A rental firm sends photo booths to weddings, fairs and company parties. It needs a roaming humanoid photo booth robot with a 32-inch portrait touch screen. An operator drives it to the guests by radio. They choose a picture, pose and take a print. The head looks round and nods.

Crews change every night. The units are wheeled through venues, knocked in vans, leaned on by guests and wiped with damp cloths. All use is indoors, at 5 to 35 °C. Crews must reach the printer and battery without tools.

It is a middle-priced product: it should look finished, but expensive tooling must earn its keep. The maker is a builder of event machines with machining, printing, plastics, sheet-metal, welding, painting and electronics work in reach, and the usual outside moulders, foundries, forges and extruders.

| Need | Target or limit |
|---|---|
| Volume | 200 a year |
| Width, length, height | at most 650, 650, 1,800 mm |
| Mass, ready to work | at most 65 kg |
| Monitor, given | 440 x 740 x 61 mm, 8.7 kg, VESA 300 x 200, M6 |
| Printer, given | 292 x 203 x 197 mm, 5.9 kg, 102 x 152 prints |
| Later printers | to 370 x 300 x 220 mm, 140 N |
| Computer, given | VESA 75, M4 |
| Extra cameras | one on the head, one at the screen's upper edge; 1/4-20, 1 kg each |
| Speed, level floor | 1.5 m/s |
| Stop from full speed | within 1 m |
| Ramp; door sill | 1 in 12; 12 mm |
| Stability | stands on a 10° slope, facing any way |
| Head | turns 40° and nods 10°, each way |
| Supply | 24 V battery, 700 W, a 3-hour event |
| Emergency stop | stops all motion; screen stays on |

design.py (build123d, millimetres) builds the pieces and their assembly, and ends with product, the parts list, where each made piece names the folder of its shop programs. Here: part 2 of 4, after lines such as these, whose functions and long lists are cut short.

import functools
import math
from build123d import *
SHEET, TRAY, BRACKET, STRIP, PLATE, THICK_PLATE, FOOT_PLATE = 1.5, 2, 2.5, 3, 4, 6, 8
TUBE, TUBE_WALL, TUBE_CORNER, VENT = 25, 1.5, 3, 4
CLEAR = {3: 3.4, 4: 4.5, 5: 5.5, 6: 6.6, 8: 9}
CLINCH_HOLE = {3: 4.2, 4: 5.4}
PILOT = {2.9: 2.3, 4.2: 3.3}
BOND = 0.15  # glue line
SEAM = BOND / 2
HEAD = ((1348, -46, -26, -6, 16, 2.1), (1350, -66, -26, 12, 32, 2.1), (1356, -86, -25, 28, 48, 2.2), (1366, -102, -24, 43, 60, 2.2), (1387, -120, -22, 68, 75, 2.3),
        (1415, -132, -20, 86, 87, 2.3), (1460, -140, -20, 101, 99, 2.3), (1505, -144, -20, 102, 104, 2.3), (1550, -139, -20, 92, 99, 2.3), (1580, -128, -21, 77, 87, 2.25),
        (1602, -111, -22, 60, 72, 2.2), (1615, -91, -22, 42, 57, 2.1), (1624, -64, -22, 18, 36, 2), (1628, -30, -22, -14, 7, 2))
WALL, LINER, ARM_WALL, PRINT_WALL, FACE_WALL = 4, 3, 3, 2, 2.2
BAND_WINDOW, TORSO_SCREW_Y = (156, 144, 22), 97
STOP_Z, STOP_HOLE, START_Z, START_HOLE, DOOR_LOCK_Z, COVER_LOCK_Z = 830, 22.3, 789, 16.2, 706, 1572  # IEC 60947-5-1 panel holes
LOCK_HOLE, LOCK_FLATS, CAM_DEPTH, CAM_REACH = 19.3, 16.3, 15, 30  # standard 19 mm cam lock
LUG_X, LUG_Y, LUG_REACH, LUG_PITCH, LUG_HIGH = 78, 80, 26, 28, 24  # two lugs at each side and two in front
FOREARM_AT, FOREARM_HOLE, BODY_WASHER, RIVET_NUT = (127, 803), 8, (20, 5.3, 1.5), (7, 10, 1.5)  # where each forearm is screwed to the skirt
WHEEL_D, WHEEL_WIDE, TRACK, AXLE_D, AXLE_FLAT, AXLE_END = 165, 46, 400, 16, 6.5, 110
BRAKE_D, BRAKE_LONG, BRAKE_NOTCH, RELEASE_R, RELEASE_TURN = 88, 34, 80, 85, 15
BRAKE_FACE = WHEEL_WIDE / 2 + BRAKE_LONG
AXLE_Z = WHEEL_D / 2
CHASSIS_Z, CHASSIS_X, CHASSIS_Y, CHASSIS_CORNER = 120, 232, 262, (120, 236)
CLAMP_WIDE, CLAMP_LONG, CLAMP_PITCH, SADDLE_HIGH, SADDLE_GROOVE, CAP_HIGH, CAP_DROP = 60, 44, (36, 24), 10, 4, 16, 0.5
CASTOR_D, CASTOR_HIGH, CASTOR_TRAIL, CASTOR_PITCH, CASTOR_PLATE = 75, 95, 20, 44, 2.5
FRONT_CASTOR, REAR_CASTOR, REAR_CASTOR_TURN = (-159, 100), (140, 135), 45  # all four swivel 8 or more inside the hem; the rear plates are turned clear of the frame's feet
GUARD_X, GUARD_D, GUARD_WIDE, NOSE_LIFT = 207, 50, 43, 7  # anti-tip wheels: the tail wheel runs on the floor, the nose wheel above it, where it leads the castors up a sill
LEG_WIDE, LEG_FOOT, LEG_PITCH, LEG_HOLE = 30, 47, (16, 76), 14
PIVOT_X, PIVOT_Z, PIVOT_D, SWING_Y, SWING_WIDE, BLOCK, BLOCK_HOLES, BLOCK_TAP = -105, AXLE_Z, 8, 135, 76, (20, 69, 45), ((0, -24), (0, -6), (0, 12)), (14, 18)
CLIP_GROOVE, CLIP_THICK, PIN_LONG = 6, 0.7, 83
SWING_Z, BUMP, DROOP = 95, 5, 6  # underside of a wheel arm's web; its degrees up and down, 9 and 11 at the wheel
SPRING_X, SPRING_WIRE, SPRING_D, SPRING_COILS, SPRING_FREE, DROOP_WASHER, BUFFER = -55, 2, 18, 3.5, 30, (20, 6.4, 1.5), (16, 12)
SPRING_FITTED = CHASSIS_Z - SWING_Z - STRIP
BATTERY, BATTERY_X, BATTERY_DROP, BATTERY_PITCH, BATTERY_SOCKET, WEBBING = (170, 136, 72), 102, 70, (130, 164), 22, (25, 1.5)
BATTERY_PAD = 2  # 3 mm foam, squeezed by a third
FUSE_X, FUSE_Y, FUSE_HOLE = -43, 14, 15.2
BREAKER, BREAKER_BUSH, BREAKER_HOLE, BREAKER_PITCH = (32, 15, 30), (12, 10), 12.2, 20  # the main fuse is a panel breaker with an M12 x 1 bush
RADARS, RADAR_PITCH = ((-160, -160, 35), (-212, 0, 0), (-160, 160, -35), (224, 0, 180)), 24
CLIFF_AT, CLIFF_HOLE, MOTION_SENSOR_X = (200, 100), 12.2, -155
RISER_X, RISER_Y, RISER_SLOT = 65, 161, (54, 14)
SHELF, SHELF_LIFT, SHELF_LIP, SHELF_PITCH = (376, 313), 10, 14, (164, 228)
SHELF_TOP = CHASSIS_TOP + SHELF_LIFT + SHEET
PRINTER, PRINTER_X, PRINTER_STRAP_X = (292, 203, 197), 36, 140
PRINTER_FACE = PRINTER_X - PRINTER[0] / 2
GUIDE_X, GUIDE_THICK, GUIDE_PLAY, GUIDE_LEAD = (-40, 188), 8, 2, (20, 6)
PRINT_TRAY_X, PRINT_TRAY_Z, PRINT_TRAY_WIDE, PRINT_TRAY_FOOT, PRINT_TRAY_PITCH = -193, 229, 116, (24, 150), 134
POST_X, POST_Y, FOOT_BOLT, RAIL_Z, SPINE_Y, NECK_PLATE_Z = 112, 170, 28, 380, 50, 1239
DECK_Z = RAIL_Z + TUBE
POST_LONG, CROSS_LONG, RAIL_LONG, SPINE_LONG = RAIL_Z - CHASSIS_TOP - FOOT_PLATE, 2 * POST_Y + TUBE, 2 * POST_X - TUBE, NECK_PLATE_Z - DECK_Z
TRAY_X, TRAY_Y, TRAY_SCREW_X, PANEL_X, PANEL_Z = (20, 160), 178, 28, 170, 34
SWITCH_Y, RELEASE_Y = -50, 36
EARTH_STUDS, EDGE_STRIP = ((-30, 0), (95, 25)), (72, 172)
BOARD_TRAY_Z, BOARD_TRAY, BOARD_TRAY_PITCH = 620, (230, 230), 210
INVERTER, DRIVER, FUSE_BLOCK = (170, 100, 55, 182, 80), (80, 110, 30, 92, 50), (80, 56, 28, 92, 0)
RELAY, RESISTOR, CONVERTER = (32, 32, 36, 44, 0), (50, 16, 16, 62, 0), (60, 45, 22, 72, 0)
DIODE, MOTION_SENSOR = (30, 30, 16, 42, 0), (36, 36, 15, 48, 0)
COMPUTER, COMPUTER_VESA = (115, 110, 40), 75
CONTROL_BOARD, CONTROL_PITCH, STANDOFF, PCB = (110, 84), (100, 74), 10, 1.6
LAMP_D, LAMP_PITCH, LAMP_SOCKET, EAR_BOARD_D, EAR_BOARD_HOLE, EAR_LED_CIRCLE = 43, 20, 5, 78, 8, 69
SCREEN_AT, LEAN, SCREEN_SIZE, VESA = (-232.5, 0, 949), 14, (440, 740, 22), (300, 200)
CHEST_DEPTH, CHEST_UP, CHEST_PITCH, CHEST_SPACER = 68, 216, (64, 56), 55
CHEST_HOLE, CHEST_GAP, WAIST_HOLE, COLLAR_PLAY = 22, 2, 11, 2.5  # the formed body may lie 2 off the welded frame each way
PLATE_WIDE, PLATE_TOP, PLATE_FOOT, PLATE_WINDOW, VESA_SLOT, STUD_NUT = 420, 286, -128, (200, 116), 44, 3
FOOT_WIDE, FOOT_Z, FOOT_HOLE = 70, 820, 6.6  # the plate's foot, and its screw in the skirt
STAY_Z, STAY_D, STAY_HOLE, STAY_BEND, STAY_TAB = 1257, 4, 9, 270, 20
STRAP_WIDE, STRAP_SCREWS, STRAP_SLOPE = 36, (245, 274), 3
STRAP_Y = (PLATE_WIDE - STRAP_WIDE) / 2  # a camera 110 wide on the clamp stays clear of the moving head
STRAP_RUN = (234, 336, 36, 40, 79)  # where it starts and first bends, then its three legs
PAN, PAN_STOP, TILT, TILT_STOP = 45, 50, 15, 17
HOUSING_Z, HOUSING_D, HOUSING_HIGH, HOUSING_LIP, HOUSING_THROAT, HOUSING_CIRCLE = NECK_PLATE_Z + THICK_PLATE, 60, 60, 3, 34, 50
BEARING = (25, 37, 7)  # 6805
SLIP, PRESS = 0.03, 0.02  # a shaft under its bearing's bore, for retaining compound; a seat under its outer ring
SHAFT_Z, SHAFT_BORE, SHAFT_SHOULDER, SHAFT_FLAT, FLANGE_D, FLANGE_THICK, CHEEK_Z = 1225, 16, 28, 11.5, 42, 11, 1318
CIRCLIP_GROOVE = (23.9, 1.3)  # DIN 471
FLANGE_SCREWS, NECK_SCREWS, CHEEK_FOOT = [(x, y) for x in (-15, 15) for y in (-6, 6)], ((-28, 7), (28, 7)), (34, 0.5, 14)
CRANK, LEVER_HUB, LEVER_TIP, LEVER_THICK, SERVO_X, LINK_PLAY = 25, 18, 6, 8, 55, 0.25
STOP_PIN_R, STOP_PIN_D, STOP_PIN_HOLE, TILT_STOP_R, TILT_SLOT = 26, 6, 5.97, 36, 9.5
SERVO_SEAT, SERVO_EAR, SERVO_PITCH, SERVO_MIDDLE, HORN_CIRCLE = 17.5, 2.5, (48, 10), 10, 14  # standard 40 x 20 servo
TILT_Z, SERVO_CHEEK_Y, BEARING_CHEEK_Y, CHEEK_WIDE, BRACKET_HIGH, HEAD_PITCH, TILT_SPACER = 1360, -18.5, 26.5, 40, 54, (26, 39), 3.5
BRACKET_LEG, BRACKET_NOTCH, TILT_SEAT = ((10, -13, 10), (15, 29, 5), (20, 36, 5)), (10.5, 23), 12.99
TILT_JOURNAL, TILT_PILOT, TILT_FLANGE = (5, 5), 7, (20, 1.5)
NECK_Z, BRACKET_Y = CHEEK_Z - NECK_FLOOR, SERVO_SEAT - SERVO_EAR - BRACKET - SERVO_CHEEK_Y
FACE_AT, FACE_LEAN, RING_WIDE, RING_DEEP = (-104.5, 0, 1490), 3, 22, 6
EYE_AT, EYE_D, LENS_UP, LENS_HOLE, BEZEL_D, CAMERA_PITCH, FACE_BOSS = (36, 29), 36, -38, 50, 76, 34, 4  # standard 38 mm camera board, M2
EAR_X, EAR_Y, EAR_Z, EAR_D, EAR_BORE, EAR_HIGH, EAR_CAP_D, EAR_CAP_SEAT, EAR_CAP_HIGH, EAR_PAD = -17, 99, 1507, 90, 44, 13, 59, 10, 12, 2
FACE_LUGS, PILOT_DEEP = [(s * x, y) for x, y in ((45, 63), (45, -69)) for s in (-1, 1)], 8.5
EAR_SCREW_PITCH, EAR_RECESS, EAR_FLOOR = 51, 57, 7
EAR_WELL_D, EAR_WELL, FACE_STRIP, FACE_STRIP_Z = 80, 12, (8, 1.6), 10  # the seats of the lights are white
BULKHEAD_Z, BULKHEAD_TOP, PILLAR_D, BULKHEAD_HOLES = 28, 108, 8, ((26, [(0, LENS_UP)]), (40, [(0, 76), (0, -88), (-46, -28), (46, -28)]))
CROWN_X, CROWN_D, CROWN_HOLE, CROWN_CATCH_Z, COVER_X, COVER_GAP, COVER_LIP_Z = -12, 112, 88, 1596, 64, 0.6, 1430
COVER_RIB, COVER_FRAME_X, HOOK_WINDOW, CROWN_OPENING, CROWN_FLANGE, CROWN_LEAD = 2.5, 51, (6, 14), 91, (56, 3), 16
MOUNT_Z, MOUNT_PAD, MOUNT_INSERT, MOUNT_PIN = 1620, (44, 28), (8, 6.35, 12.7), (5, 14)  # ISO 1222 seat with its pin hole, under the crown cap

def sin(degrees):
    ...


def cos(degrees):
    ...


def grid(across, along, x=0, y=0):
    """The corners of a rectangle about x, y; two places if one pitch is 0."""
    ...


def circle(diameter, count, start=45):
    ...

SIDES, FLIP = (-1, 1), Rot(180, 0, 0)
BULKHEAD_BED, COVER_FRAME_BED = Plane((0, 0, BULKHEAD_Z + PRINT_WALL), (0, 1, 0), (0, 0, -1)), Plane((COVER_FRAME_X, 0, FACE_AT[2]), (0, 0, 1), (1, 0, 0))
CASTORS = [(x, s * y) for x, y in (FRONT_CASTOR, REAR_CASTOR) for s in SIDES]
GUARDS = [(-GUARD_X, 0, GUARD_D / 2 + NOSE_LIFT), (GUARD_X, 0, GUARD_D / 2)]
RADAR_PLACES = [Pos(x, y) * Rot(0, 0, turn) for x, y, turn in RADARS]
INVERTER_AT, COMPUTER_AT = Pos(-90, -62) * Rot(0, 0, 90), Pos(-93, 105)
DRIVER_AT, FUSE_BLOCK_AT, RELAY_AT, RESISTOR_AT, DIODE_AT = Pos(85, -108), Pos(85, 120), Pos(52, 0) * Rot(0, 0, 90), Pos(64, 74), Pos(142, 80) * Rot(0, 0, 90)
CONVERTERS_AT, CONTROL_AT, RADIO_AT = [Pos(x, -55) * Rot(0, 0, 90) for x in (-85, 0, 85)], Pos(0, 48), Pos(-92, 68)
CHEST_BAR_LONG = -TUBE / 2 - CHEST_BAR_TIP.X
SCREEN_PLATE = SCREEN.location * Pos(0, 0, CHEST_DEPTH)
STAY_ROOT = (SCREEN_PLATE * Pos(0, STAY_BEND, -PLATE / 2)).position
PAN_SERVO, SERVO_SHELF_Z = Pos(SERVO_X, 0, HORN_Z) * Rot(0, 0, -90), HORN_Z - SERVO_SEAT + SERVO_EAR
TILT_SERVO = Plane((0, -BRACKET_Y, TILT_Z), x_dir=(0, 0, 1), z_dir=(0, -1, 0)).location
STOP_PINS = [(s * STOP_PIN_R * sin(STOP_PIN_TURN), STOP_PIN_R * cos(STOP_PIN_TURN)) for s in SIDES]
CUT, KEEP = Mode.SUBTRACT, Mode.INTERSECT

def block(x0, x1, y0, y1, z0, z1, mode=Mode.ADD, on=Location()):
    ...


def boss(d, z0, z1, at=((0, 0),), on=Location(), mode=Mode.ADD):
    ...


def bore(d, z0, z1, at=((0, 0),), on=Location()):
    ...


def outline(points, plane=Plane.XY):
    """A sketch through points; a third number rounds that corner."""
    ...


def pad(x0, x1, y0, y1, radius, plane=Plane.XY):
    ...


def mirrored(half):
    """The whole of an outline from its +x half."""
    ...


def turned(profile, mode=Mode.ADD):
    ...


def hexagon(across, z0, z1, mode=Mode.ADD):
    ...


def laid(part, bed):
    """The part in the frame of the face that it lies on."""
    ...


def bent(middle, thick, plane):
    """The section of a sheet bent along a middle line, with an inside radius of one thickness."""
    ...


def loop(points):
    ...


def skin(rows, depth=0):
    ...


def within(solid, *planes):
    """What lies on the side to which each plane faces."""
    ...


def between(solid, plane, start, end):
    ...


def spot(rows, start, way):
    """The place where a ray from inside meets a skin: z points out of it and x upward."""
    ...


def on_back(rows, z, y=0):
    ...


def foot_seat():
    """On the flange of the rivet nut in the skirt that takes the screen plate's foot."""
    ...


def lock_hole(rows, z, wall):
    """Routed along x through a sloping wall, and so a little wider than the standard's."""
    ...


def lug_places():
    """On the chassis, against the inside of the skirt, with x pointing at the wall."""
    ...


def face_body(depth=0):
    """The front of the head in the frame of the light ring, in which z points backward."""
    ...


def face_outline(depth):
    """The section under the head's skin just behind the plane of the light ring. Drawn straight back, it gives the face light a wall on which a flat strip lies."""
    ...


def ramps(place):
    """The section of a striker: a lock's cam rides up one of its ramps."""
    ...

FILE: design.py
def make_crown_seat():
    """Bonded across the seam. The crown cap snaps into its well, and its bar carries the seat for a camera stand."""
    crown, (long, wide), well, (flange, root) = Pos(CROWN_X, 0, CROWN_CATCH_Z), MOUNT_PAD, CROWN_HOLE / 2, CROWN_FLANGE
    top = root + flange - well - PRINT_WALL
    with BuildPart() as seat:
        section = outline([(well, 0), (well + PRINT_WALL, 0), (well + PRINT_WALL, root), (flange, top), (flange, 3 * top), (well, CROWN_LEAD)], Plane(crown * Plane.XZ.location))
        revolve(section, Axis(crown))
        add(skin(HEAD, PRINT_WALL + BOND), mode=KEEP)
        block(-well - 0.5, well + 0.5, -10, 10, 0, 14, on=crown)
        extrude(pad(-long / 2, long / 2, -wide / 2, wide / 2, 3, Plane(crown)), MOUNT_Z - CROWN_CATCH_Z)
        bore(MOUNT_INSERT[0], CROWN_CATCH_Z, MOUNT_Z, [(CROWN_X, 0)])
        bore(MOUNT_PIN[0], MOUNT_Z - 6, MOUNT_Z, [(CROWN_X - MOUNT_PIN[1], 0)])
    return seat.part


def head_section(depth, x):
    return within(skin(HEAD, depth), Plane.YZ.offset(x)).faces().filter_by(Plane.YZ)[0]


def make_cover_frame():
    """Bonded round the rear opening and across both seams, with a lip for the cover, a window for its hook and a striker for its lock."""
    lock, rib, sill, (long, wide) = on_back(HEAD, COVER_LOCK_Z), COVER_X - COVER_RIB, cover_hinge().Z + 1, HOOK_WINDOW
    outside, inside, lip = PRINT_WALL + BOND, 2 * PRINT_WALL + 0.3, COVER_X + 5
    with BuildPart() as room:
        add(between(skin(HEAD, inside), Plane.YZ, COVER_FRAME_X - 1, lip + 1))
        extrude(ramps(lock * Pos(CAM_REACH, 0, 0.15 - CAM_DEPTH)), 14, mode=CUT)
    with BuildPart() as frame:
        add(between(skin(HEAD, outside), Plane.YZ, COVER_FRAME_X, COVER_X))
        add(within(between(skin(HEAD, PRINT_WALL + 0.4), Plane.YZ, COVER_X, lip), Plane.XY.offset(COVER_LIP_Z)))
        add(room.part, mode=CUT)
        # Its slanting edges end in lands of 1
        extrude(head_section(outside, COVER_FRAME_X + 1), lip - COVER_FRAME_X, (1, 0, 0), both=True, mode=KEEP)
        for opening in (head_section(inside, lip - 1), within(head_section(inside, COVER_X - 1), -Plane.XY.offset(COVER_LIP_Z))):
            extrude(opening, 2, (1, 0, 0), both=True, mode=CUT)
        extrude(outline([(rib - long, TILT_Z), (COVER_X, TILT_Z), (COVER_X, sill), (rib, sill), (rib, COVER_LIP_Z), (rib - long, COVER_LIP_Z)], Plane.XZ), wide / 2, both=True, mode=CUT)
    return laid(frame.part, COVER_FRAME_BED)


def cover_hinge():
    return spot(HEAD, (COVER_X + COVER_GAP, 0, COVER_LIP_Z), (0, 0, -1)).position


def make_head_cover():
    with BuildPart() as cover:
        add(within(skin(HEAD), Plane.YZ.offset(COVER_X + COVER_GAP)))
        add(skin(HEAD, PRINT_WALL), mode=CUT)
        extrude(lock_hole(HEAD, COVER_LOCK_Z, PRINT_WALL), 12, both=True, mode=CUT)
    return cover.part


def make_cover_hook():
    """It reaches over the rib round the shell's opening."""
    with BuildPart() as hook:
        extrude(outline([(0.3, 0), (16, 15.5), (8, 20.5), (-5.3, 6.3), (-5.3, -1.2), (-3.3, 0.3), (-3.8, 3.5), (0.3, 7.7)], Plane.XZ), 6, both=True)
        add(Pos(-cover_hinge()) * skin(HEAD, PRINT_WALL + SEAM), mode=KEEP)
    return hook.part


def make_crown_cap():
    leg = CROWN_HOLE / 2 - 0.2
    with BuildPart() as cap:
        boss(CROWN_D, CROWN_CATCH_Z, 1640, [(CROWN_X, 0)])
        add(skin(HEAD, -BOND), mode=CUT)
        # Eight snap legs
        barb = [(leg - 3.6, 40), (leg, 40), (leg, 0.2), (leg + 0.8, -0.6), (leg + 0.8, -1.2), (leg - 0.4, -5), (leg - 1.5, -5)]
        for turn in (*range(35, 150, 30), *range(215, 330, 30)):
            root = Pos(CROWN_X, 0, CROWN_CATCH_Z) * Rot(0, 0, turn)
            revolve(outline(barb, Plane(root * Plane.XZ.location)), Axis((CROWN_X, 0, 0), (0, 0, 1)), 20)
        add(skin(HEAD, -PRINT_WALL), mode=KEEP)
    return cap.part


def make_face_ring():
    with BuildPart() as ring:
        add(between(face_body(), Plane.XY, 0, RING_WIDE - 0.1))
        add(within(face_body(1.5), Plane.XY.offset(PRINT_WALL)), mode=CUT)
        add(face_body(RING_DEEP + 3), mode=CUT)
        # Lugs for the screws that come through the head's bulkhead
        for x, y in FACE_LUGS:
            extrude(pad(-4.5, 17, -4.5, 4.5, 3, Plane((x, y, 0), (3 * x, 2 * y, 0))), PRINT_WALL)
        boss(7, PRINT_WALL, BULKHEAD_Z, FACE_LUGS)
        bore(PILOT[2.9], BULKHEAD_Z - PILOT_DEEP, BULKHEAD_Z, FACE_LUGS)
    return ring.part


def make_face_led_strip():
    seat, (wide, thick) = face_outline(RING_DEEP).outer_wire(), FACE_STRIP
    points = seat.positions([k / 72 for k in range(72)])
    normals = [(b - a).cross(Vector(0, 0, 1)).normalized() for a, b in zip([points[-1], *points], [*points[1:], points[0]])]

    def grown(by):
        return Pos(0, 0, FACE_STRIP_Z - PRINT_WALL) * Face(loop([p + n * math.copysign(by, n.dot(p)) for p, n in zip(points, normals)]))

    with BuildPart() as strip:
        extrude(grown(thick), wide, (0, 0, 1))
        extrude(grown(BOND), wide, (0, 0, 1), mode=CUT)
    return strip.part


def make_faceplate():
    with BuildPart() as plate:
        add(within(face_body(), -Plane.XY.offset(-SEAM)))
        add(face_body(FACE_WALL), mode=CUT)
        bore(EYE_D, -50, 0, grid(2 * EYE_AT[0], 0, y=EYE_AT[1]))
        bore(LENS_HOLE, -50, 0, [(0, LENS_UP)])
    return plate.part


@functools.cache
def make_left_eye():
    middle = [(-EYE_AT[0], EYE_AT[1])]
    with BuildPart() as eye:
        boss(EYE_D + 6, -50, 0, middle)
        add(face_body(FACE_WALL + BOND), mode=KEEP)
        boss(EYE_D - 0.3, -50, 0, middle)
        add(face_body(-0.5), mode=KEEP)
        add(face_body(FACE_WALL + 1.5), mode=CUT)
    return eye.part


def make_right_eye():
    with BuildPart() as eye:
        mirror(make_left_eye(), Plane.YZ)
    return eye.part


def make_lens_bezel():
    middle = [(0, LENS_UP)]
    with BuildPart() as bezel:
        boss(BEZEL_D, -50, -16, middle)
        add(face_body(-BOND), mode=CUT)
        boss(LENS_HOLE - 0.3, -50, -20, middle)
        add(face_body(-1.5), mode=KEEP)
        bore(LENS_HOLE - 4, -50, -22, middle)  # hood
        bore(17, -22, -20, middle)
    return bezel.part


def ear_bore():
    """From the top: the cap's seat, the recess for the screws that the cap hides, and the bore through the floor."""
    seat, recess = EAR_CAP_D / 2 + 0.1, EAR_RECESS / 2
    return [(seat, EAR_HIGH), (seat, EAR_CAP_SEAT), (recess, EAR_CAP_SEAT), (recess, EAR_FLOOR), (EAR_BORE / 2, EAR_FLOOR), (EAR_BORE / 2, 0)]


def make_ear_ring():
    inside = ear_bore()
    with BuildPart() as ring:
        turned([(EAR_D / 2, 0), (EAR_D / 2, 2), (inside[0][0] + 1.5, EAR_HIGH), *inside])
        bore(3.2, 0, EAR_FLOOR, grid(EAR_SCREW_PITCH, 0))
    return ring.part


def ear_dome():
    """Height of the cap's rim, and the radius of its dome."""
    rim = EAR_HIGH - EAR_CAP_SEAT + 0.5
    return rim, ((EAR_CAP_D / 2) ** 2 + (EAR_CAP_HIGH - rim) ** 2) / (2 * (EAR_CAP_HIGH - rim))


def make_ear_cap():
    rim, dome = ear_dome()
    with BuildPart() as cap:
        with BuildSketch(Plane.XZ):
            with BuildLine():
                Polyline((0, EAR_CAP_HIGH), (0, 0), (EAR_CAP_D / 2, 0), (EAR_CAP_D / 2, rim))
                RadiusArc((0, EAR_CAP_HIGH), (EAR_CAP_D / 2, rim), dome)
            make_face()
        revolve(axis=Axis.Z)
    return cap.part


# ---- Running gear

LEFT_RIGHT = [Rot(0, 0, 180), Location()]
AXLES, PIVOTS, SPRINGS = (grid(0, 2 * SWING_Y, x) for x in (0, PIVOT_X, SPRING_X))
AXLE_SCREWS = [p for at in AXLES for p in grid(*CLAMP_PITCH, *at)]
CASTOR_PLATES = [Pos(x, y, CASTOR_HIGH) * Rot(0, 0, REAR_CASTOR_TURN * (x > 0)) for x, y in CASTORS]
CASTOR_SCREWS = [tuple((plate * Pos(*at)).position)[:2] for plate in CASTOR_PLATES for at in grid(CASTOR_PITCH, CASTOR_PITCH)]
BLOCK_SCREWS = [(PIVOT_X + u, s * (SWING_Y + v)) for s in SIDES for u, v in BLOCK_HOLES]
LEG_SCREWS = [p for x, _, _ in GUARDS for p in grid(*LEG_PITCH, x)]
SENSOR_SCREWS = grid(0, MOTION_SENSOR[3], MOTION_SENSOR_X)
FOOT_SCREWS, BATTERY_SCREWS = grid(2 * POST_X, 2 * (POST_Y + FOOT_BOLT)), grid(*BATTERY_PITCH, BATTERY_X)
SHELF_SCREWS = [p for k in (-1, 0, 1) for p in grid(0, SHELF_PITCH[1], k * SHELF_PITCH[0])]
PRINT_TRAY_SCREWS = grid(0, PRINT_TRAY_PITCH, PRINTER_FACE - PRINT_TRAY_FOOT[0] + 9)
RADAR_FOOT, RADAR_DROP = 13, 20
RADAR_SCREWS = [tuple((place * Pos(x, y)).position)[:2] for place in RADAR_PLACES for x, y in grid(0, RADAR_PITCH, RADAR_FOOT)]


def make_chassis_plate():
    x, y = CHASSIS_CORNER
    with BuildPart() as plate:
        with BuildSketch():
            with BuildLine():
                for s in SIDES:
                    ThreePointArc((s * x, -y), (s * CHASSIS_X, 0), (s * x, y))
                    ThreePointArc((-x, s * y), (0, s * CHASSIS_Y), (x, s * y))
            make_face()
            fillet(vertices(), 40)
            with Locations(*grid(0, TRACK)):
                RectangleRounded(WHEEL_D + 12, WHEEL_WIDE + 8, 8, mode=CUT)
            with Locations(*grid(0, 2 * CHASSIS_Y)):
                Rectangle(BRAKE_NOTCH, 2 * CHASSIS_Y - TRACK, mode=CUT)  # the brakes rise through the plate
            with Locations(*grid(0, 2 * RISER_Y, RISER_X)):
                SlotOverall(*RISER_SLOT, mode=CUT)  # cable ways
            with Locations((-90, 0)):
                RectangleRounded(64, 120, 15, mode=CUT)
            # The battery lifts out through the plate; the notch takes the fingers to its plug
            with Locations((BATTERY_X, 0)):
                RectangleRounded(BATTERY[0] + 8, BATTERY[1] + 2 * BATTERY_PAD, 4, mode=CUT)
            with Locations((BATTERY_X - BATTERY[0] / 2, 0)):
                RectangleRounded(90, 76, 12, mode=CUT)
        extrude(amount=PLATE)
        bore(CLEAR[8], 0, PLATE, FOOT_SCREWS)
        bore(CLEAR[6], 0, PLATE, CASTOR_SCREWS + BLOCK_SCREWS + SPRINGS)
        bore(CLEAR[5], 0, PLATE, [tuple((lug * Pos(*at)).position)[:2] for lug in lug_places() for at in grid(0, LUG_PITCH, -LUG_REACH)])
        bore(5, 0, PLATE, LEG_SCREWS + AXLES)
        bore(4, 0, PLATE, SHELF_SCREWS + BATTERY_SCREWS + RADAR_SCREWS + SENSOR_SCREWS)
        bore(CLIFF_HOLE, 0, PLATE, grid(0, 2 * CLIFF_AT[1], CLIFF_AT[0]))
        bore(BREAKER_HOLE, 0, PLATE, [(FUSE_X, -FUSE_Y)])
        bore(FUSE_HOLE, 0, PLATE, [(FUSE_X, FUSE_Y)])
    return plate.part


def make_axle_saddle():
    """It bridges the axle's flat, clear of the cap; its four screws are drawn crosswise to 4 N m and no more."""
    half = AXLE_D / 2 + 0.1
    with BuildPart() as saddle:
        block(-CLAMP_WIDE / 2, CLAMP_WIDE / 2, -CLAMP_LONG / 2, CLAMP_LONG / 2, -SADDLE_HIGH, 0)
        extrude(outline(mirrored([(half, -SADDLE_GROOVE), (half, -0.5), (half + 0.5, 0)]), Plane.XZ), CLAMP_LONG, both=True, mode=CUT)  # seat for the axle's flat
        bore(CLEAR[8], -SADDLE_HIGH, 0, grid(*CLAMP_PITCH))
    return saddle.part


def make_axle_cap():
    with BuildPart() as cap:
        block(-CLAMP_WIDE / 2, CLAMP_WIDE / 2, -CLAMP_LONG / 2, CLAMP_LONG / 2, -CAP_HIGH, 0)
        bore(AXLE_D, -CLAMP_LONG, CLAMP_LONG, [(0, CAP_DROP)], Plane.XZ.location)
        bore(8, -CAP_HIGH, 0, grid(*CLAMP_PITCH))
    return cap.part


def make_spacer(outside, inside, long):
    with BuildPart() as spacer:
        boss(outside, 0, long)
        bore(inside, 0, long)
    return spacer.part


CASTOR_SLEEVE, SHELF_SLEEVE = (15, 7, CHASSIS_Z - CASTOR_HIGH), (10, 5, SHELF_LIFT)
# The washer under a spring's sleeve catches the wheel arm at full droop
SPRING_SLEEVE = (10, 7, round(CHASSIS_Z - PIVOT_Z - (SWING_Z - PIVOT_Z - (SPRING_X - PIVOT_X + DROOP_WASHER[0] / 2) * sin(DROOP)) / cos(DROOP), 1))


def make_castor_spacer():
    return make_spacer(*CASTOR_SLEEVE)


def make_shelf_spacer():
    return make_spacer(*SHELF_SLEEVE)


def make_spring_sleeve():
    return make_spacer(*SPRING_SLEEVE)


def make_wheel_spring():
    return make_spacer(SPRING_D, SPRING_D - 2 * SPRING_WIRE, SPRING_FITTED)


def make_wheel_arm():
    """A sprung channel with the hub motor under its tail. It trails its pivot, so that forward thrust presses the tyre down by a further 0.8 of itself."""
    half, pivot, eye, floor = (SWING_WIDE - STRIP) / 2, PIVOT_Z - SWING_Z, 10, SWING_WIDE / 2 - 3 * STRIP
    nose, end = PIVOT_X - eye, -AXLE_D / 2 - 3
    with BuildPart() as arm:
        extrude(bent(mirrored([(half, pivot - eye), (half, STRIP / 2)]), STRIP, Plane.YZ.offset(nose)), end - nose)
        block(nose, PIVOT_X + BLOCK[0] / 2 + 3, -SWING_WIDE, SWING_WIDE, -STRIP - 0.5, STRIP, CUT)  # the fork round the pivot block
        fillet(arm.edges().filter_by(Axis.Y).group_by(Axis.X)[0], 8)
        extrude(pad(end - 10, CLAMP_WIDE / 2 + 2, -floor, floor, 5), STRIP)
        bore(CLEAR[8], 0, STRIP, grid(*CLAMP_PITCH))
        with BuildSketch():
            with Locations((SPRING_X, 0)):
                SlotOverall(SPRING_SLEEVE[0] + 4.5, SPRING_SLEEVE[0] + 2)
        extrude(amount=STRIP, mode=CUT)
        bore(PIVOT_D, -SWING_WIDE, SWING_WIDE, [(PIVOT_X, pivot)], Plane.XZ.location)
    return arm.part


def make_pivot_block():
    with BuildPart() as pivot:
        block(-BLOCK[0] / 2, BLOCK[0] / 2, -BLOCK[1] / 2, BLOCK[1] / 2, -BLOCK[2], 0)
        bore(PIVOT_D, -BLOCK[1], BLOCK[1], [(0, PIVOT_Z - CHASSIS_Z)], Plane.XZ.location)
        chamfer(pivot.edges().filter_by(GeomType.CIRCLE), 0.5)
        for d, deep in zip((6, 5), BLOCK_TAP):
            bore(d, -deep, 0, BLOCK_HOLES)
    return pivot.part


PIN_D, CLIP_AT = PIVOT_D - 0.06, SWING_WIDE / 2 + 0.5

def make_pivot_pin():
    with BuildPart() as pin:
        boss(PIN_D, -PIN_LONG / 2, PIN_LONG / 2)
        chamfer(pin.edges().filter_by(GeomType.CIRCLE), 0.5)
        for s in SIDES:
            turned([(r, s * z) for r, z in ((CLIP_GROOVE / 2, CLIP_AT), (PIVOT_D, CLIP_AT), (PIVOT_D, CLIP_AT + CLIP_THICK + 0.05), (CLIP_GROOVE / 2, CLIP_AT + CLIP_THICK + 0.05))], CUT)
    return pin.part


def guard_leg(axle_z, lead_hole=0):
    """One of the two angles between which an anti-tip wheel is bolted."""
    middle, axle = (GUARD_WIDE + STRIP) / 2, axle_z - CHASSIS_Z
    with BuildPart() as leg:
        extrude(bent([(LEG_FOOT, -STRIP / 2), (middle, -STRIP / 2), (middle, axle - 12)], STRIP, Plane.YZ), LEG_WIDE / 2, both=True)
        fillet(leg.edges().filter_by(Axis.Y).group_by(Axis.Z)[0], 12)
        bore(CLEAR[5], -STRIP, 0, grid(*LEG_PITCH))
        bore(8.2, -LEG_FOOT, 0, [(0, axle)], Plane.XZ.location)
        if lead_hole:
            bore(lead_hole, -LEG_FOOT, 0, [(0, -RADAR_DROP)], Plane.XZ.location)  # for the rear radar's lead
    return leg.part


def make_nose_leg():
    return guard_leg(GUARDS[0][2])


def make_tail_leg():
    return guard_leg(GUARDS[1][2], LEG_HOLE)


def make_battery_tray():
    long, half, floor = BATTERY[0] / 2 + BATTERY_PAD + SHEET / 2, BATTERY[1] / 2 + BATTERY_PAD + SHEET / 2, -BATTERY_DROP - SHEET / 2
    with BuildPart() as tray:
        extrude(bent(mirrored([(half + 19, -SHEET / 2), (half, -SHEET / 2), (half, floor)]), SHEET, Plane.YZ), long - 5, both=True)
        extrude(bent(mirrored([(long, floor + 24), (long, floor)]), SHEET, Plane.XZ), 30, both=True)
        bore(CLEAR[4], -SHEET, 0, grid(*BATTERY_PITCH))
    return tray.part


def make_radar_bracket():
    with BuildPart() as bracket:
        extrude(bent([(RADAR_FOOT + 8, -SHEET / 2), (SHEET / 2, -SHEET / 2), (SHEET / 2, -RADAR_DROP - 8)], SHEET, Plane.XZ), 20, both=True)
        bore(CLEAR[4], -SHEET, 0, grid(0, RADAR_PITCH, RADAR_FOOT))
        bore(CLEAR[3], 0, SHEET, grid(RADAR_PITCH, 0, y=-RADAR_DROP), Plane.YZ.location)
        bore(9, 0, SHEET, [(0, -RADAR_DROP)], Plane.YZ.location)
    return bracket.part


def make_printer_shelf():
    """Its flanges and stop suit the largest printer, 380 x 310; the guides and the print tray fit it to this one."""
    half, stop = (SHELF[1] - SHEET) / 2, -SHELF[0] / 2 - 2 * SHEET
    with BuildPart() as shelf:
        extrude(bent(mirrored([(half, SHELF_LIP), (half, -SHEET / 2)]), SHEET, Plane.YZ), SHELF[0] / 2, both=True)
        extrude(bent([(stop + 20, -SHEET / 2), (stop, -SHEET / 2), (stop, SHELF_LIP)], SHEET, Plane.XZ), 130, both=True)
        bore(CLEAR[4], -SHEET, 0, SHELF_SCREWS)
        bore(CLINCH_HOLE[4], -SHEET, 0, PRINT_TRAY_SCREWS)
        with BuildSketch():
            with Locations(*grid(0, PRINTER[1] + 1.5, PRINTER_STRAP_X)):
                SlotOverall(26, 4)  # for the strap
            with Locations(*grid(82, 90, -122)):
                RectangleRounded(32, 56, 10)
            with Locations((SHELF[0] / 2, 0)):
                RectangleRounded(SHELF[0] + 36, BATTERY[1] + 6, 12)  # the battery's way out
            with Locations((0, 0)):
                RectangleRounded(2 * (16 - FUSE_X), 2 * (FUSE_Y + 16), 12)  # over the fuses
        extrude(amount=-SHEET, mode=CUT)
        for y in (-160, 149):  # strap slots for a printer 300 wide, cut through the bends
            block(PRINTER_STRAP_X - 13, PRINTER_STRAP_X + 13, y, y + 11, -SHEET - 1, 4, CUT)
    return shelf.part


def make_printer_guide():
    (start, end), half, (lead, taper) = GUIDE_X, (SHELF_PITCH[1] - PRINTER[1]) / 2 - GUIDE_PLAY, GUIDE_LEAD
    with BuildPart() as guide:
        extrude(outline([(x, y) for y, x in mirrored([(half, start), (half, end - lead), (half - taper, end)])]), GUIDE_THICK)
        bore(CLEAR[4], 0, GUIDE_THICK, [(0, 0), (SHELF_PITCH[0], 0)])
    return guide.part


def make_print_tray():
    """The printer stops against its back. A print of 152 lies on it and on the chute's ribs, with its end 14 out of the skirt."""
    back, top, (foot, wide) = PRINTER_FACE - SHEET / 2, PRINT_TRAY_Z - SHELF_TOP - SHEET / 2, PRINT_TRAY_FOOT
    with BuildPart() as tray:
        extrude(bent([(PRINT_TRAY_X, top), (back, top), (back, 10)], SHEET, Plane.XZ), PRINT_TRAY_WIDE / 2, both=True)
        extrude(bent([(back, 20), (back, SHEET / 2), (PRINTER_FACE - foot, SHEET / 2)], SHEET, Plane.XZ), wide / 2, both=True)
        bore(CLEAR[4], 0, SHEET, PRINT_TRAY_SCREWS)
    return tray.part


# ---- Welded frame and trays


def square_tube(long, vent=None):
    with BuildSketch() as section:
        RectangleRounded(TUBE, TUBE, TUBE_CORNER)
        RectangleRounded(TUBE - 2 * TUBE_WALL, TUBE - 2 * TUBE_WALL, TUBE_CORNER - TUBE_WALL, mode=CUT)
    extrude(section.sketch, long)
    if vent:
        bore(VENT, 0, TUBE, [(0, vent)], Plane.YZ.location)


def make_frame_foot():
    with BuildPart() as foot:
        extrude(pad(-17, 17, -17, FOOT_BOLT + 12, 5), FOOT_PLATE)
        bore(8, 0, FOOT_PLATE, [(0, FOOT_BOLT)])
    return foot.part


def make_post():
    with BuildPart() as post:
        square_tube(POST_LONG, vent=30)
    return post.part


def make_cross_rail():
    with BuildPart() as rail:
        square_tube(CROSS_LONG)
        bore(PILOT[4.2], 0, TUBE, grid(0, 2 * POST_Y, y=CROSS_LONG / 2), Plane.YZ.location)
    return rail.part


def make_long_rail():
    with BuildPart() as rail:
        square_tube(RAIL_LONG)
        bore(PILOT[4.2], 0, TUBE, grid(0, 2 * TRAY_SCREW_X, y=RAIL_LONG / 2), Plane.YZ.location)
    return rail.part


def make_spine():
    with BuildPart() as spine:
        square_tube(SPINE_LONG)
        bore(PILOT[4.2], 0, TUBE, grid(0, BOARD_TRAY_PITCH, y=BOARD_TRAY_Z - DECK_Z), Plane.YZ.location)
    return spine.part


def make_chest_bar():
    with BuildPart() as bar:
        square_tube(CHEST_BAR_LONG + TUBE, vent=CHEST_BAR_LONG / 2)
        split(bisect_by=Plane((0, 0, CHEST_BAR_LONG), z_dir=(-sin(LEAN), 0, -cos(LEAN))))
    return bar.part


def make_waist_plate():
    with BuildPart() as plate:
        with BuildSketch():
            RectangleRounded(82, 2 * TORSO_SCREW_Y + 20, 34)
            with Locations(*grid(0, 2 * SPINE_Y, 0.4)):
                RectangleRounded(TUBE + 0.8, TUBE + 1.3, TUBE_CORNER, mode=CUT)  # the spines bear on the front edges
            RectangleRounded(56, 56, 12, mode=CUT)
        extrude(amount=PLATE)
        bore(WAIST_HOLE, 0, PLATE, grid(0, 2 * TORSO_SCREW_Y))
    return plate.part


def make_chest_plate():
    with BuildPart() as plate:
        extrude(pad(-SPINE_Y - 18, SPINE_Y + 18, -40, 40, 20), THICK_PLATE)
        bore(8, 0, THICK_PLATE, grid(*CHEST_PITCH))
        bore(48, 0, THICK_PLATE)
    return plate.part


def make_neck_plate():
    with BuildPart() as plate:
        extrude(pad(-34, 34, -SPINE_Y - 18, SPINE_Y + 18, 16), THICK_PLATE)
        bore(HOUSING_THROAT, 0, THICK_PLATE)
        bore(CLEAR[4], 0, THICK_PLATE, circle(HOUSING_CIRCLE, 4))
        bore(STOP_PIN_HOLE, 0, THICK_PLATE, STOP_PINS)
    return plate.part


def servo_window(place, hole):
    extrude(pad(SERVO_MIDDLE - 20.3, SERVO_MIDDLE + 20.3, -10.3, 10.3, 1, Plane(place)), -SERVO_SEAT - THICK_PLATE, mode=CUT)
    bore(hole, -SERVO_SEAT - THICK_PLATE, 0, grid(*SERVO_PITCH, SERVO_MIDDLE), place)


def make_servo_shelf():
    with BuildPart() as shelf:
        extrude(outline([(TUBE / 2, -SPINE_Y - 9), (SERVO_X + 20, -SPINE_Y - 9, 25), (SERVO_X + 20, SPINE_Y + 9, 25), (TUBE / 2, SPINE_Y + 9), (TUBE / 2, SPINE_Y - 9),
                         (30, SPINE_Y - 22, 6), (30, 22 - SPINE_Y, 6), (TUBE / 2, 9 - SPINE_Y)]), PLATE)
        servo_window(Pos(0, 0, -SERVO_SHELF_Z) * PAN_SERVO, 3)
    return shelf.part


def fixings(place, unit):
    return [tuple((place * Pos(*at)).position)[:2] for at in grid(*unit[3:])]


def tray_screws(side):
    return grid(0, 2 * POST_Y, side * POST_X) + grid(0, 2 * SPINE_Y, side * TRAY_SCREW_X)


FRONT_NUTS = fixings(INVERTER_AT, INVERTER)
POWER_NUTS = fixings(DRIVER_AT, DRIVER) + fixings(FUSE_BLOCK_AT, FUSE_BLOCK) + fixings(RELAY_AT, RELAY) + fixings(RESISTOR_AT, RESISTOR) + fixings(DIODE_AT, DIODE)
BOARD_NUTS = [p for place in CONVERTERS_AT for p in fixings(place, CONVERTER)]
COMPUTER_SCREWS, CONTROL_SCREWS = fixings(COMPUTER_AT, (*COMPUTER, COMPUTER_VESA, COMPUTER_VESA)), fixings(CONTROL_AT, (*CONTROL_BOARD, PCB, *CONTROL_PITCH))


def make_computer_tray():
    with BuildPart() as tray:
        extrude(outline([(-TRAY_X[0], -TRAY_Y, 4), (-TRAY_X[0], TRAY_Y, 4), (-TRAY_X[1], TRAY_Y, 36), (-TRAY_X[1], -TRAY_Y, 36)]), -TRAY)
        bore(4.8, -TRAY, 0, tray_screws(-1))
        bore(CLINCH_HOLE[4], -TRAY, 0, FRONT_NUTS)
        bore(CLEAR[4], -TRAY, 0, COMPUTER_SCREWS)  # VESA 75
        bore(4, -TRAY, 0, EARTH_STUDS[:1])
    return tray.part


def make_power_tray():
    with BuildPart() as tray:
        extrude(outline([(TRAY_X[0], -TRAY_Y, 4), (TRAY_X[0], TRAY_Y, 4), (TRAY_X[1], TRAY_Y, 36), (TRAY_X[1], -TRAY_Y, 36)]), -TRAY)
        extrude(bent([(POST_X, -TRAY / 2), (PANEL_X - TRAY / 2, -TRAY / 2), (PANEL_X - TRAY / 2, PANEL_Z + 26)], TRAY, Plane.XZ), 68, both=True)
        fillet(tray.edges().filter_by(Axis.X).group_by(Axis.Z)[-1], 6)
        bore(4.8, -TRAY, 0, tray_screws(1))
        bore(CLINCH_HOLE[4], -TRAY, 0, POWER_NUTS)
        bore(4, -TRAY, 0, EARTH_STUDS[1:])
        bore(STOP_HOLE, PANEL_X - TRAY, PANEL_X, [(SWITCH_Y, PANEL_Z)], Plane.YZ.location)
        bore(START_HOLE, PANEL_X - TRAY, PANEL_X, [(RELEASE_Y, PANEL_Z)], Plane.YZ.location)
    return tray.part


def make_board_tray():
    with BuildPart() as tray:
        extrude(pad(-BOARD_TRAY[0] / 2, BOARD_TRAY[0] / 2, -BOARD_TRAY[1] / 2, BOARD_TRAY[1] / 2, 12), -TRAY)
        bore(4.8, -TRAY, 0, grid(2 * SPINE_Y, BOARD_TRAY_PITCH))
        bore(CLINCH_HOLE[4], -TRAY, 0, BOARD_NUTS)
        bore(CLINCH_HOLE[3], -TRAY, 0, CONTROL_SCREWS)
    return tray.part


def make_control_board():
    with BuildPart() as board:
        block(-CONTROL_BOARD[0] / 2, CONTROL_BOARD[0] / 2, -CONTROL_BOARD[1] / 2, CONTROL_BOARD[1] / 2, 0, PCB)
        bore(3.2, 0, PCB, grid(*CONTROL_PITCH))
    return board.part


def make_lamp_board():
    with BuildPart() as board:
        boss(LAMP_D, 0, PCB)
        bore(3.2, 0, PCB, grid(LAMP_PITCH, 0))
    return board.part


def make_ear_board():
    with BuildPart() as board:
        boss(EAR_BOARD_D, 0, PCB)
        bore(3.2, 0, PCB, grid(LAMP_PITCH, 0))
        bore(EAR_BOARD_HOLE, 0, PCB, grid(EAR_SCREW_PITCH, 0))
    return board.part


# ---- Screen mount

HANK_AT, HANK_LONG = (-176.8, -184, 813), 46


def make_screen_plate():
    """Bolted to the frame at the chest, and steadied by its foot. The studs in the monitor's VESA 300 x 200 rest in the ends of its slots."""
    half, low, middle, tab = PLATE_WIDE / 2, PLATE_FOOT + 2 * PLATE, -PLATE / 2, STAY_Z - STAY_ROOT.Z
    relief, root = STAY_TAB / 2 + PLATE + 1, STAY_BEND - 2 * PLATE
    upright, seat = Pos(0, STAY_BEND, middle) * Rot(-LEAN, 0, 0), SCREEN_PLATE.inverse() * foot_seat() * Pos(0, 0, PLATE / 2)
    rise = seat.x_axis.direction
    heel, toe = seat.position + rise * ((PLATE_FOOT - seat.position.Y) / rise.Y), seat.position + rise * 12
    screw = Plane((0, seat.position.Y, seat.position.Z), (1, 0, 0), (0, rise.Z, -rise.Y)).location
    with BuildPart() as plate:
        with BuildSketch():
            add(outline(mirrored([(FOOT_WIDE, low, 100), (half, low + 12, 8), (half, PLATE_TOP, 8), (relief, PLATE_TOP, 3), (relief, root, 2)])))
            SlotOverall(*PLATE_WINDOW, mode=CUT)
            with Locations(*grid(*VESA, y=(VESA_SLOT + CLEAR[6] - 6) / 2)):
                SlotCenterToCenter(VESA_SLOT, CLEAR[6], rotation=90, mode=CUT)
            with Locations(*grid(VESA[0] + 60, 0)):
                SlotOverall(PLATE_WINDOW[1], 16, rotation=90, mode=CUT)
            with Locations(*grid(226, 0, y=CHEST_UP - 6)):
                RectangleRounded(80, 84, 12, mode=CUT)
            with Locations((0, 120)):
                SlotOverall(140, 50, mode=CUT)
        extrude(amount=-PLATE)
        extrude(bent([(STAY_BEND - 20, middle), (STAY_BEND, middle), tuple((upright * Pos(0, tab + 7)).position)[1:]], PLATE, Plane.YZ), STAY_TAB / 2, both=True)
        extrude(bent([(low + 10, middle), (PLATE_FOOT, middle), (heel.Y, heel.Z), (toe.Y, toe.Z)], PLATE, Plane.YZ), FOOT_WIDE / 2, both=True)
        bore(CLEAR[STAY_D], -PLATE, PLATE, [(0, tab)], upright)
        bore(FOOT_HOLE, -PLATE, PLATE, on=screw)
        bore(BODY_WASHER[0] + 4, -PLATE, 0, [(0, seat.position.Y + seat.position.Z * rise.Z / rise.Y)])  # the foot's screw and washer pass it
        bore(CLEAR[8], -PLATE, 0, grid(*CHEST_PITCH, y=CHEST_UP))
        bore(CLEAR[5], -PLATE, 0, [(-STRAP_Y, up) for up in STRAP_SCREWS])
        bore(CLEAR[5], -PLATE, 0, [(HANK_AT[1], low + 22)])  # for the hank's tie
    return plate.part


def strap_line():
    """The camera strap's middle line, up and behind the screen plate."""
    start, knee, forward, rise, back = STRAP_RUN
    level = Vector(sin(LEAN - STRAP_SLOPE), cos(LEAN - STRAP_SLOPE))
    points = [Vector(start, TRAY / 2), Vector(knee, TRAY / 2)]
    for leg in (level * -forward, Vector(cos(LEAN), -sin(LEAN)) * rise, level * back):
        points.append(points[-1] + leg)
    return [(p.X, p.Y) for p in points]


STRAP_TOP = Pos(0, *strap_line()[3]) * Rot(STRAP_SLOPE - LEAN - 90, 0, 0) * Pos(0, -37, TRAY / 2)


def make_camera_strap():
    with BuildPart() as strap:
        extrude(bent(strap_line(), TRAY, Plane.YZ), STRAP_WIDE / 2, both=True)
        fillet(strap.edges().filter_by(Axis(STRAP_TOP)).group_by(Axis.Z)[-1], 6)
        bore(CLEAR[5], 0, TRAY, [(0, up) for up in STRAP_SCREWS])
        with BuildSketch(Plane(STRAP_TOP)):
            with Locations((0, -7)):
                SlotCenterToCenter(46, 6.8, rotation=90)  # for a 1/4-20 UNC screw
        extrude(amount=-TRAY, mode=CUT)
    return strap.part


# ---- Pan and tilt unit

HOUSING_TAPS = {4: 10, 3: 8}
HOUSING_SEATS = (BEARING[2], BEARING[2] + HOUSING_LIP)  # depths from the foot and from the top


def make_pan_housing():
    """Each bearing is pressed in by its outer ring, from its own end."""
    lower, upper = HOUSING_SEATS
    outside, seat, throat, high = HOUSING_D / 2, (BEARING[1] - PRESS) / 2, HOUSING_THROAT / 2, HOUSING_HIGH
    with BuildPart() as housing:
        turned([(seat + 0.5, 0), (outside - 0.5, 0), (outside, 0.5), (outside, high - 0.5), (outside - 0.5, high), (seat + 0.5, high), (seat, high - 0.5),
                (seat, high - upper), (throat, high - upper), (throat, lower), (seat, lower), (seat, 0.5)])
        for (d, deep), end, core in zip(HOUSING_TAPS.items(), (FLIP, Pos(0, 0, high)), (3.3, 2.5)):
            bore(d, -deep, 0, circle(HOUSING_CIRCLE, 4), end)
            bore(core, -deep - 4, 0, circle(HOUSING_CIRCLE, 4), end)
        bore(STAY_D, -outside, -throat + 1, [(0, STAY_Z - HOUSING_Z)], Plane.YZ.location)
    return housing.part


def shaft_profile():
    """From the lower end up to the flange."""
    seat, shoulder, top = (BEARING[0] - SLIP) / 2, HOUSING_Z + HOUSING_HIGH - HOUSING_LIP - SHAFT_Z, CHEEK_Z - SHAFT_Z
    return [(seat - 0.8, 0), (seat, 0.8), (seat, shoulder), (SHAFT_SHOULDER / 2, shoulder), (SHAFT_SHOULDER / 2, top - FLANGE_THICK), (FLANGE_D / 2, top - FLANGE_THICK), (FLANGE_D / 2, top)]


def make_pan_shaft():
    top, groove, (root, wide) = CHEEK_Z - SHAFT_Z, HOUSING_Z - SHAFT_Z, CIRCLIP_GROOVE
    with BuildPart() as shaft:
        turned([(SHAFT_BORE / 2, 0), *shaft_profile(), (SHAFT_BORE / 2, top)])
        turned([(root / 2, groove - wide), (root, groove - wide), (root, groove), (root / 2, groove)], CUT)
        block(-10, 10, -20, -SHAFT_FLAT, 0, LEVER_THICK, CUT)  # flat for the lever's set screw
        bore(4, top - FLANGE_THICK, top, FLANGE_SCREWS)
    return shaft.part


def make_pan_lever():
    with BuildPart() as lever:
        with BuildSketch():
            Circle(LEVER_HUB)
            with Locations((0, CRANK / 2)):
                SlotCenterToCenter(CRANK, 2 * LEVER_TIP, rotation=90)
            fillet(vertices().filter_by_position(Axis.Y, LEVER_HUB / 2, LEVER_HUB), 5)
            Circle(BEARING[0] / 2 + 0.02, mode=CUT)
        extrude(amount=LEVER_THICK)
        chamfer(lever.faces().sort_by(Axis.Z)[-1].inner_wires()[0].edges(), 0.5)
        bore(3, 0, LEVER_THICK, [(0, CRANK)])
        bore(4, 0, LEVER_HUB, [(0, LEVER_THICK / 2)], Plane.XZ.location)
    return lever.part


def make_pan_link():
    with BuildPart() as link:
        with BuildSketch():
            SlotCenterToCenter(SERVO_X, 11)
        extrude(amount=BRACKET)
        bore(4, 0, BRACKET, grid(SERVO_X, 0))
    return link.part


def cheek(y, high, thick):
    """Half of the tilt yoke: an angle whose foot is screwed to the shaft's flange."""
    side = math.copysign(1, y)
    middle = y - side * thick / 2
    extrude(bent([(side * CHEEK_FOOT[1], thick / 2), (middle, thick / 2), (middle, high)], thick, Plane.YZ), CHEEK_WIDE / 2, both=True)
    fillet(edges().filter_by(Axis.Y).group_by(Axis.Z)[-1], 12)
    bore(SHAFT_BORE, 0, thick)
    bore(CLEAR[4], 0, thick, FLANGE_SCREWS)


def make_servo_cheek():
    with BuildPart() as part:
        cheek(SERVO_CHEEK_Y, TILT_Z - CHEEK_Z + 41, BRACKET)
        servo_window(Pos(0, 0, -CHEEK_Z) * TILT_SERVO, 3.2)
    return part.part


def make_bearing_cheek():
    """It carries the tilt stop, and so takes a push on the head."""
    axis = TILT_Z - CHEEK_Z
    with BuildPart() as part:
        extrude(pad(-CHEEK_FOOT[0], *CHEEK_FOOT, 4), PLATE)  # ears for the neck
        cheek(BEARING_CHEEK_Y, axis + TILT_STOP_R + 9, PLATE)
        bore(TILT_SEAT, -BEARING_CHEEK_Y, 0, [(0, axis)], Plane.XZ.location)  # seat of an F695 bearing
        bore(5, -BEARING_CHEEK_Y, 0, [(0, axis + TILT_STOP_R)], Plane.XZ.location)
        bore(CLEAR[3], 0, PLATE, NECK_SCREWS)
    return part.part


def make_head_bracket():
    half, top = BRACKET_Y + BRACKET / 2, BRACKET_HIGH - BRACKET / 2
    swing = TILT_STOP - math.degrees((TILT_SLOT - CAP_HEAD[5][0]) / 2 / TILT_STOP_R)
    with BuildPart() as bracket:
        extrude(bent(mirrored([(half, BRACKET_LEG[0][1]), (half, top)]), BRACKET, Plane.YZ), CHEEK_WIDE / 2, both=True)
        extrude(outline(mirrored([*BRACKET_LEG, (CHEEK_WIDE / 2, BRACKET_HIGH)]), Plane.XZ), 2 * half, both=True, mode=KEEP)
        bore(3.2, 0, 2 * half, circle(HORN_CIRCLE, 4), Plane.XZ.location)
        bore(TILT_PILOT + 0.2, -2 * half, 0, on=Plane.XZ.location)
        bore(3, -2 * half, 0, grid(HORN_CIRCLE, 0), Plane.XZ.location)
        with BuildSketch(Plane.XZ):
            SlotArc(Edge.make_circle(TILT_STOP_R, start_angle=90 - swing, end_angle=90 + swing), TILT_SLOT)  # the stop screw's head runs in it
        extrude(amount=-2 * half, mode=CUT)
        bore(CLINCH_HOLE[4], top - BRACKET, BRACKET_HIGH, grid(*HEAD_PITCH))
        for s in SIDES:  # notches for the leads, and for a driver to the yoke's screws
            extrude(pad(s * BRACKET_NOTCH[0], s * CHEEK_WIDE, -BRACKET_NOTCH[1] / 2, BRACKET_NOTCH[1] / 2, 3, Plane.XY.offset(BRACKET_HIGH)), -BRACKET, mode=CUT)
    return bracket.part


def tilt_pin_profile():
    """From the tip to the flange, which lies on the outside of the head bracket."""
    (d, long), (flange, thick), shoulder = TILT_JOURNAL, TILT_FLANGE, BRACKET + TILT_SPACER
    journal = (d - SLIP) / 2
    return [(journal - 0.5, shoulder + long), (journal, shoulder + long - 0.5), (journal, shoulder), (TILT_PILOT / 2 - 0.3, shoulder), (TILT_PILOT / 2, shoulder - 0.3),
            (TILT_PILOT / 2, 0), (flange / 2, 0), (flange / 2, -thick)]


def make_tilt_pin():
    profile = tilt_pin_profile()
    with BuildPart() as pin:
        turned([(0, profile[0][1]), *profile, (0, profile[-1][1])])
        bore(3.2, -TILT_FLANGE[1], 0, grid(HORN_CIRCLE, 0))
    return pin.part


# ---- Bought parts

CAP_HEAD = {2: (3.8, 1.5), 3: (5.5, 2.5), 4: (7, 3), 5: (8.5, 4), 6: (10, 5), 6.35: (9.5, 4.76), 8: (13, 6)}
BUTTON_HEAD = {3: (5.7, 2), 4: (7.6, 2.5), 5: (9.5, 3), 6: (10.5, 4)}
NUT = {3: (5.5, 2.4, 4), 4: (7, 3.2, 5), 5: (8, 4.7, 6), 6: (10, 5.2, 7), 8: (13, 6.8, 9.2)}


def shank(d, long):
    tip = min(0.12 * d, 0.6)
    return [(0, -long), (d / 2 - tip, -long), (d / 2, tip - long), (d / 2, 0)]


@functools.cache
def make_cap_screw(d, long):
    head, key = CAP_HEAD[d]
    with BuildPart() as screw:
        turned([*shank(d, long), (head / 2, 0), (head / 2, 0.9 * d), (0.45 * head, d), (0, d)])
        hexagon(key, 0.45 * d, d, CUT)
    return screw.part


@functools.cache
def make_button_screw(d, long):
    (head, key), high = BUTTON_HEAD[d], 0.55 * d
    with BuildPart() as screw:
        turned([*shank(d, long), (head / 2, 0), (head / 2, 0.15 * high), (0.4 * head, 0.7 * high, d / 2), (0.24 * head, high), (0, high)])
        hexagon(key, 0.4 * high, high, CUT)
    return screw.part


def make_sunk_screw(d, long):
    with BuildPart() as screw:
        turned([*shank(d, long)[:-1], (d / 2, -0.62 * d), (1.12 * d, 0), (0, 0)])
        hexagon(BUTTON_HEAD[d][1], -0.44 * d, 0, CUT)
    return screw.part


@functools.cache
def make_tapping_screw(d, long):
    with BuildPart() as screw:
        turned([(0, -long), (0.1 * d, -long), (d / 2, 0.8 * d - long), (d / 2, 0), (0.95 * d, 0), (0.95 * d, 0.48 * d), (0.63 * d, 0.83 * d), (0, 0.83 * d)])
        for turn in (0, 90):
            block(-0.45 * d, 0.45 * d, -0.1 * d, 0.1 * d, 0.38 * d, d, CUT, Rot(0, 0, turn))
    return screw.part


def make_shoulder_screw(d, long, shoulder, grip, head):
    """The origin is where the shoulder seats."""
    with BuildPart() as screw:
        turned([*shank(d, long), (shoulder / 2, 0), (shoulder / 2, grip), (head / 2, grip), (head / 2, grip + 3, 0.5), (0, grip + 3)])
        hexagon(BUTTON_HEAD[d][1], grip + 1, grip + 3, CUT)
    return screw.part


def make_rod(d, long, key=0):
    with BuildPart() as rod:
        turned([*shank(d, long), (0, 0)])
        if key:
            hexagon(key, -key, 0, CUT)
    return rod.part


def make_stud(d, long):
    with BuildPart() as stud:
        turned([(r, -z) for r, z in (*shank(d, long), (0, 0))])
    return stud.part


def make_dowel(d, long):
    with BuildPart() as dowel:
        boss(d, 0, long)
        chamfer(dowel.edges().filter_by(GeomType.CIRCLE), d / 10)
    return dowel.part


@functools.cache
def make_nut(d, locking=False):
    across, high, collar = NUT[d]
    with BuildPart() as nut:
        hexagon(across, 0, high)
        if locking:
            turned([(0, high), (0.47 * across, high), (0.4 * across, collar), (0, collar)])
        bore(d, 0, collar)
    return nut.part


def make_thin_nut(d, high):
    with BuildPart() as nut:
        hexagon(NUT[d][0], 0, high)
        bore(d, 0, high)
    return nut.part


@functools.cache
def make_panel_nut(d):
    with BuildPart() as nut:
        hexagon(d + 3, -3, 0)
        bore(d, -3, 0)
    return nut.part


@functools.cache
def make_clinch_nut():
    with BuildPart() as nut:
        turned([(2, -0.9), (CLINCH_HOLE[4] / 2, -0.9), (CLINCH_HOLE[4] / 2, 0), (3.95, 0), (3.95, 2), (2, 2)])
    return nut.part


@functools.cache
def make_insert(d, long):
    with BuildPart() as insert:
        boss(d + 1, -long, 0)
        bore(d, -long, 0)
    return insert.part


def make_hex_standoff(d, across, long):
    """The origin is where it seats on its stud."""
    with BuildPart() as standoff:
        hexagon(across, 0, long)
        turned([*shank(d, 10), (0, 0)])
        bore(d, long - 2 * d, long)
    return standoff.part


def make_rivet_nut():
    """As set in the arm's wall; the origin is under its flange."""
    body, flange, thick = RIVET_NUT
    with BuildPart() as nut:
        turned([(2.5, -9), (body / 2, -9), (body / 2, 0), (flange / 2, 0), (flange / 2, thick), (2.7, thick), (2.7, -3), (2.5, -3)])
    return nut.part


def make_clip(inside, outside, thick, gap):
    with BuildPart() as clip:
        boss(outside, 0, thick)
        bore(inside, 0, thick)
        block(0, outside, -gap / 2, gap / 2, 0, thick, CUT)
    return clip.part


def make_flanged_ring():
    with BuildPart() as ring:
        turned([(4.1, 0), (6.5, 0), (6.5, 3), (7.5, 3), (7.5, 4), (4.1, 4)])
    return ring.part


def make_hub_stator():
    """Axle and wound core; z runs outward along the axle."""
    end, tip = AXLE_END - TRACK / 2, BRAKE_FACE + 4
    with BuildPart() as stator:
        turned([(0, end), (AXLE_D / 2, end), (AXLE_D / 2, -2), (32, -2), (32, -12), (52, -12), (52, 12), (32, 12), (32, 2), (AXLE_D / 2, 2), (AXLE_D / 2, tip), (0, tip)])
        block(-AXLE_D, AXLE_D, -AXLE_D, -AXLE_FLAT, end, -30, CUT)
    return stator.part


def make_hub_brake():
    """With the arm on which the release cable's sheath ends."""
    arm = Rot(0, 0, RELEASE_TURN)
    with BuildPart() as brake:
        boss(BRAKE_D, WHEEL_WIDE / 2 + 0.1, BRAKE_FACE)
        chamfer(brake.edges().filter_by(GeomType.CIRCLE), 1)
        block(-5, 5, -RELEASE_R - 5, 0, BRAKE_FACE - 3, BRAKE_FACE, on=arm)
        block(0, 5, -RELEASE_R - 5, 5 - RELEASE_R, BRAKE_FACE, BRAKE_FACE + 7, on=arm)
        bore(4.5, 0, RELEASE_R, [(-RELEASE_R * cos(RELEASE_TURN), BRAKE_FACE + 2.5)], Plane.YZ.location)
        bore(AXLE_D, 0, BRAKE_FACE)
    return brake.part


def make_brake_lever():
    """Ramps under its hub lift the brake's armature as it turns."""
    with BuildPart() as lever:
        boss(40, BRAKE_FACE + 0.1, BRAKE_FACE + 4)
        block(-5, 5, -RELEASE_R - 5, 0, BRAKE_FACE + 1, BRAKE_FACE + 4, on=Rot(0, 0, -RELEASE_TURN))
        bore(AXLE_D + 0.1, BRAKE_FACE, BRAKE_FACE + 4)
    return lever.part


def make_hub_rotor():
    half, axle = WHEEL_WIDE / 2, AXLE_D / 2 + 0.03
    with BuildPart() as rotor:
        turned([(axle, -half), (20, -half), (24, -19), (62, -19), (62, 19), (30, 19), (22, half), (axle, half), (axle, 10), (18, 10), (18, 15), (52.6, 15),
                (52.6, -15), (18, -15), (18, -12), (axle, -12)])
        boss(7, -21, -19, circle(112, 6))
    return rotor.part


def make_tyre():
    half = WHEEL_WIDE / 2
    with BuildPart() as tyre:
        turned([(62, -half + 2), (AXLE_Z, -half, 14), (AXLE_Z, half, 14), (62, half - 2)])
    return tyre.part


def make_castor_plate():
    with BuildPart() as plate:
        extrude(pad(-30, 30, -30, 30, 6), -CASTOR_PLATE)
        boss(44, -9, 0)
        bore(CLEAR[6], -CASTOR_PLATE, 0, grid(CASTOR_PITCH, CASTOR_PITCH))
    return plate.part


def make_castor_fork():
    axle = CASTOR_D / 2 - CASTOR_HIGH
    with BuildPart() as fork:
        extrude(outline([(-16, -12), (16, -12), (CASTOR_TRAIL + 12, axle - 9, 7), (CASTOR_TRAIL - 6, axle - 9, 7)], Plane.XZ), 16, both=True)
        block(-50, 50, -13.3, 13.3, -CASTOR_HIGH, -15, CUT)
        boss(46, -15, -9.05)
        boss(8, -16, 16, [(CASTOR_TRAIL, axle)], Plane.XZ.location)
    return fork.part


def make_castor_wheel():
    with BuildPart() as wheel:
        turned([(4.05, -13), (10, -13), (12, -8), (26, -8), (28, -12), (CASTOR_D / 2, -12, 6), (CASTOR_D / 2, 12, 6), (28, 12), (26, 8), (12, 8), (10, 13), (4.05, 13)])
    return wheel.part


def make_guard_wheel():
    row = (GUARD_WIDE - 1) / 3
    with BuildPart() as wheel:
        boss(GUARD_D - 14, -1.5 * row, 1.5 * row)
        for z in (-row, 0, row):
            turned([(10, z - 6), (GUARD_D / 2, z - 6, 5), (GUARD_D / 2, z + 6, 5), (10, z + 6)])
        bore(12.1, -GUARD_WIDE, GUARD_WIDE)
    return wheel.part


def make_buffer():
    """The origin is where it seats on its stud."""
    d, high = BUFFER
    with BuildPart() as buffer:
        turned([*shank(5, 8), (d / 2, 0), (d / 2, high), (0, high)])
    return buffer.part


def make_case(long, wide, high, pitch=0, spread=0):
    """A cased unit, on a foot plate with holes for M4 if it has a pitch."""
    with BuildPart() as unit:
        extrude(pad(-long / 2, long / 2, -wide / 2, wide / 2, 3), high)
        if pitch:
            extrude(pad(-pitch / 2 - 6, pitch / 2 + 6, -spread / 2 - 7, spread / 2 + 7, 3), 2)
            bore(CLEAR[4], 0, 2, grid(pitch, spread))
    return unit.part

def make_finned_case(long, wide, high, pitch, spread):
    with BuildPart() as unit:
        add(make_case(long, wide, high, pitch, spread))
        with Locations(*[(0, s * wide / 2, z) for s in SIDES for z in range(6, high - 2, 5)]):
            Box(long, 5, 2.5, mode=CUT)
    return unit.part
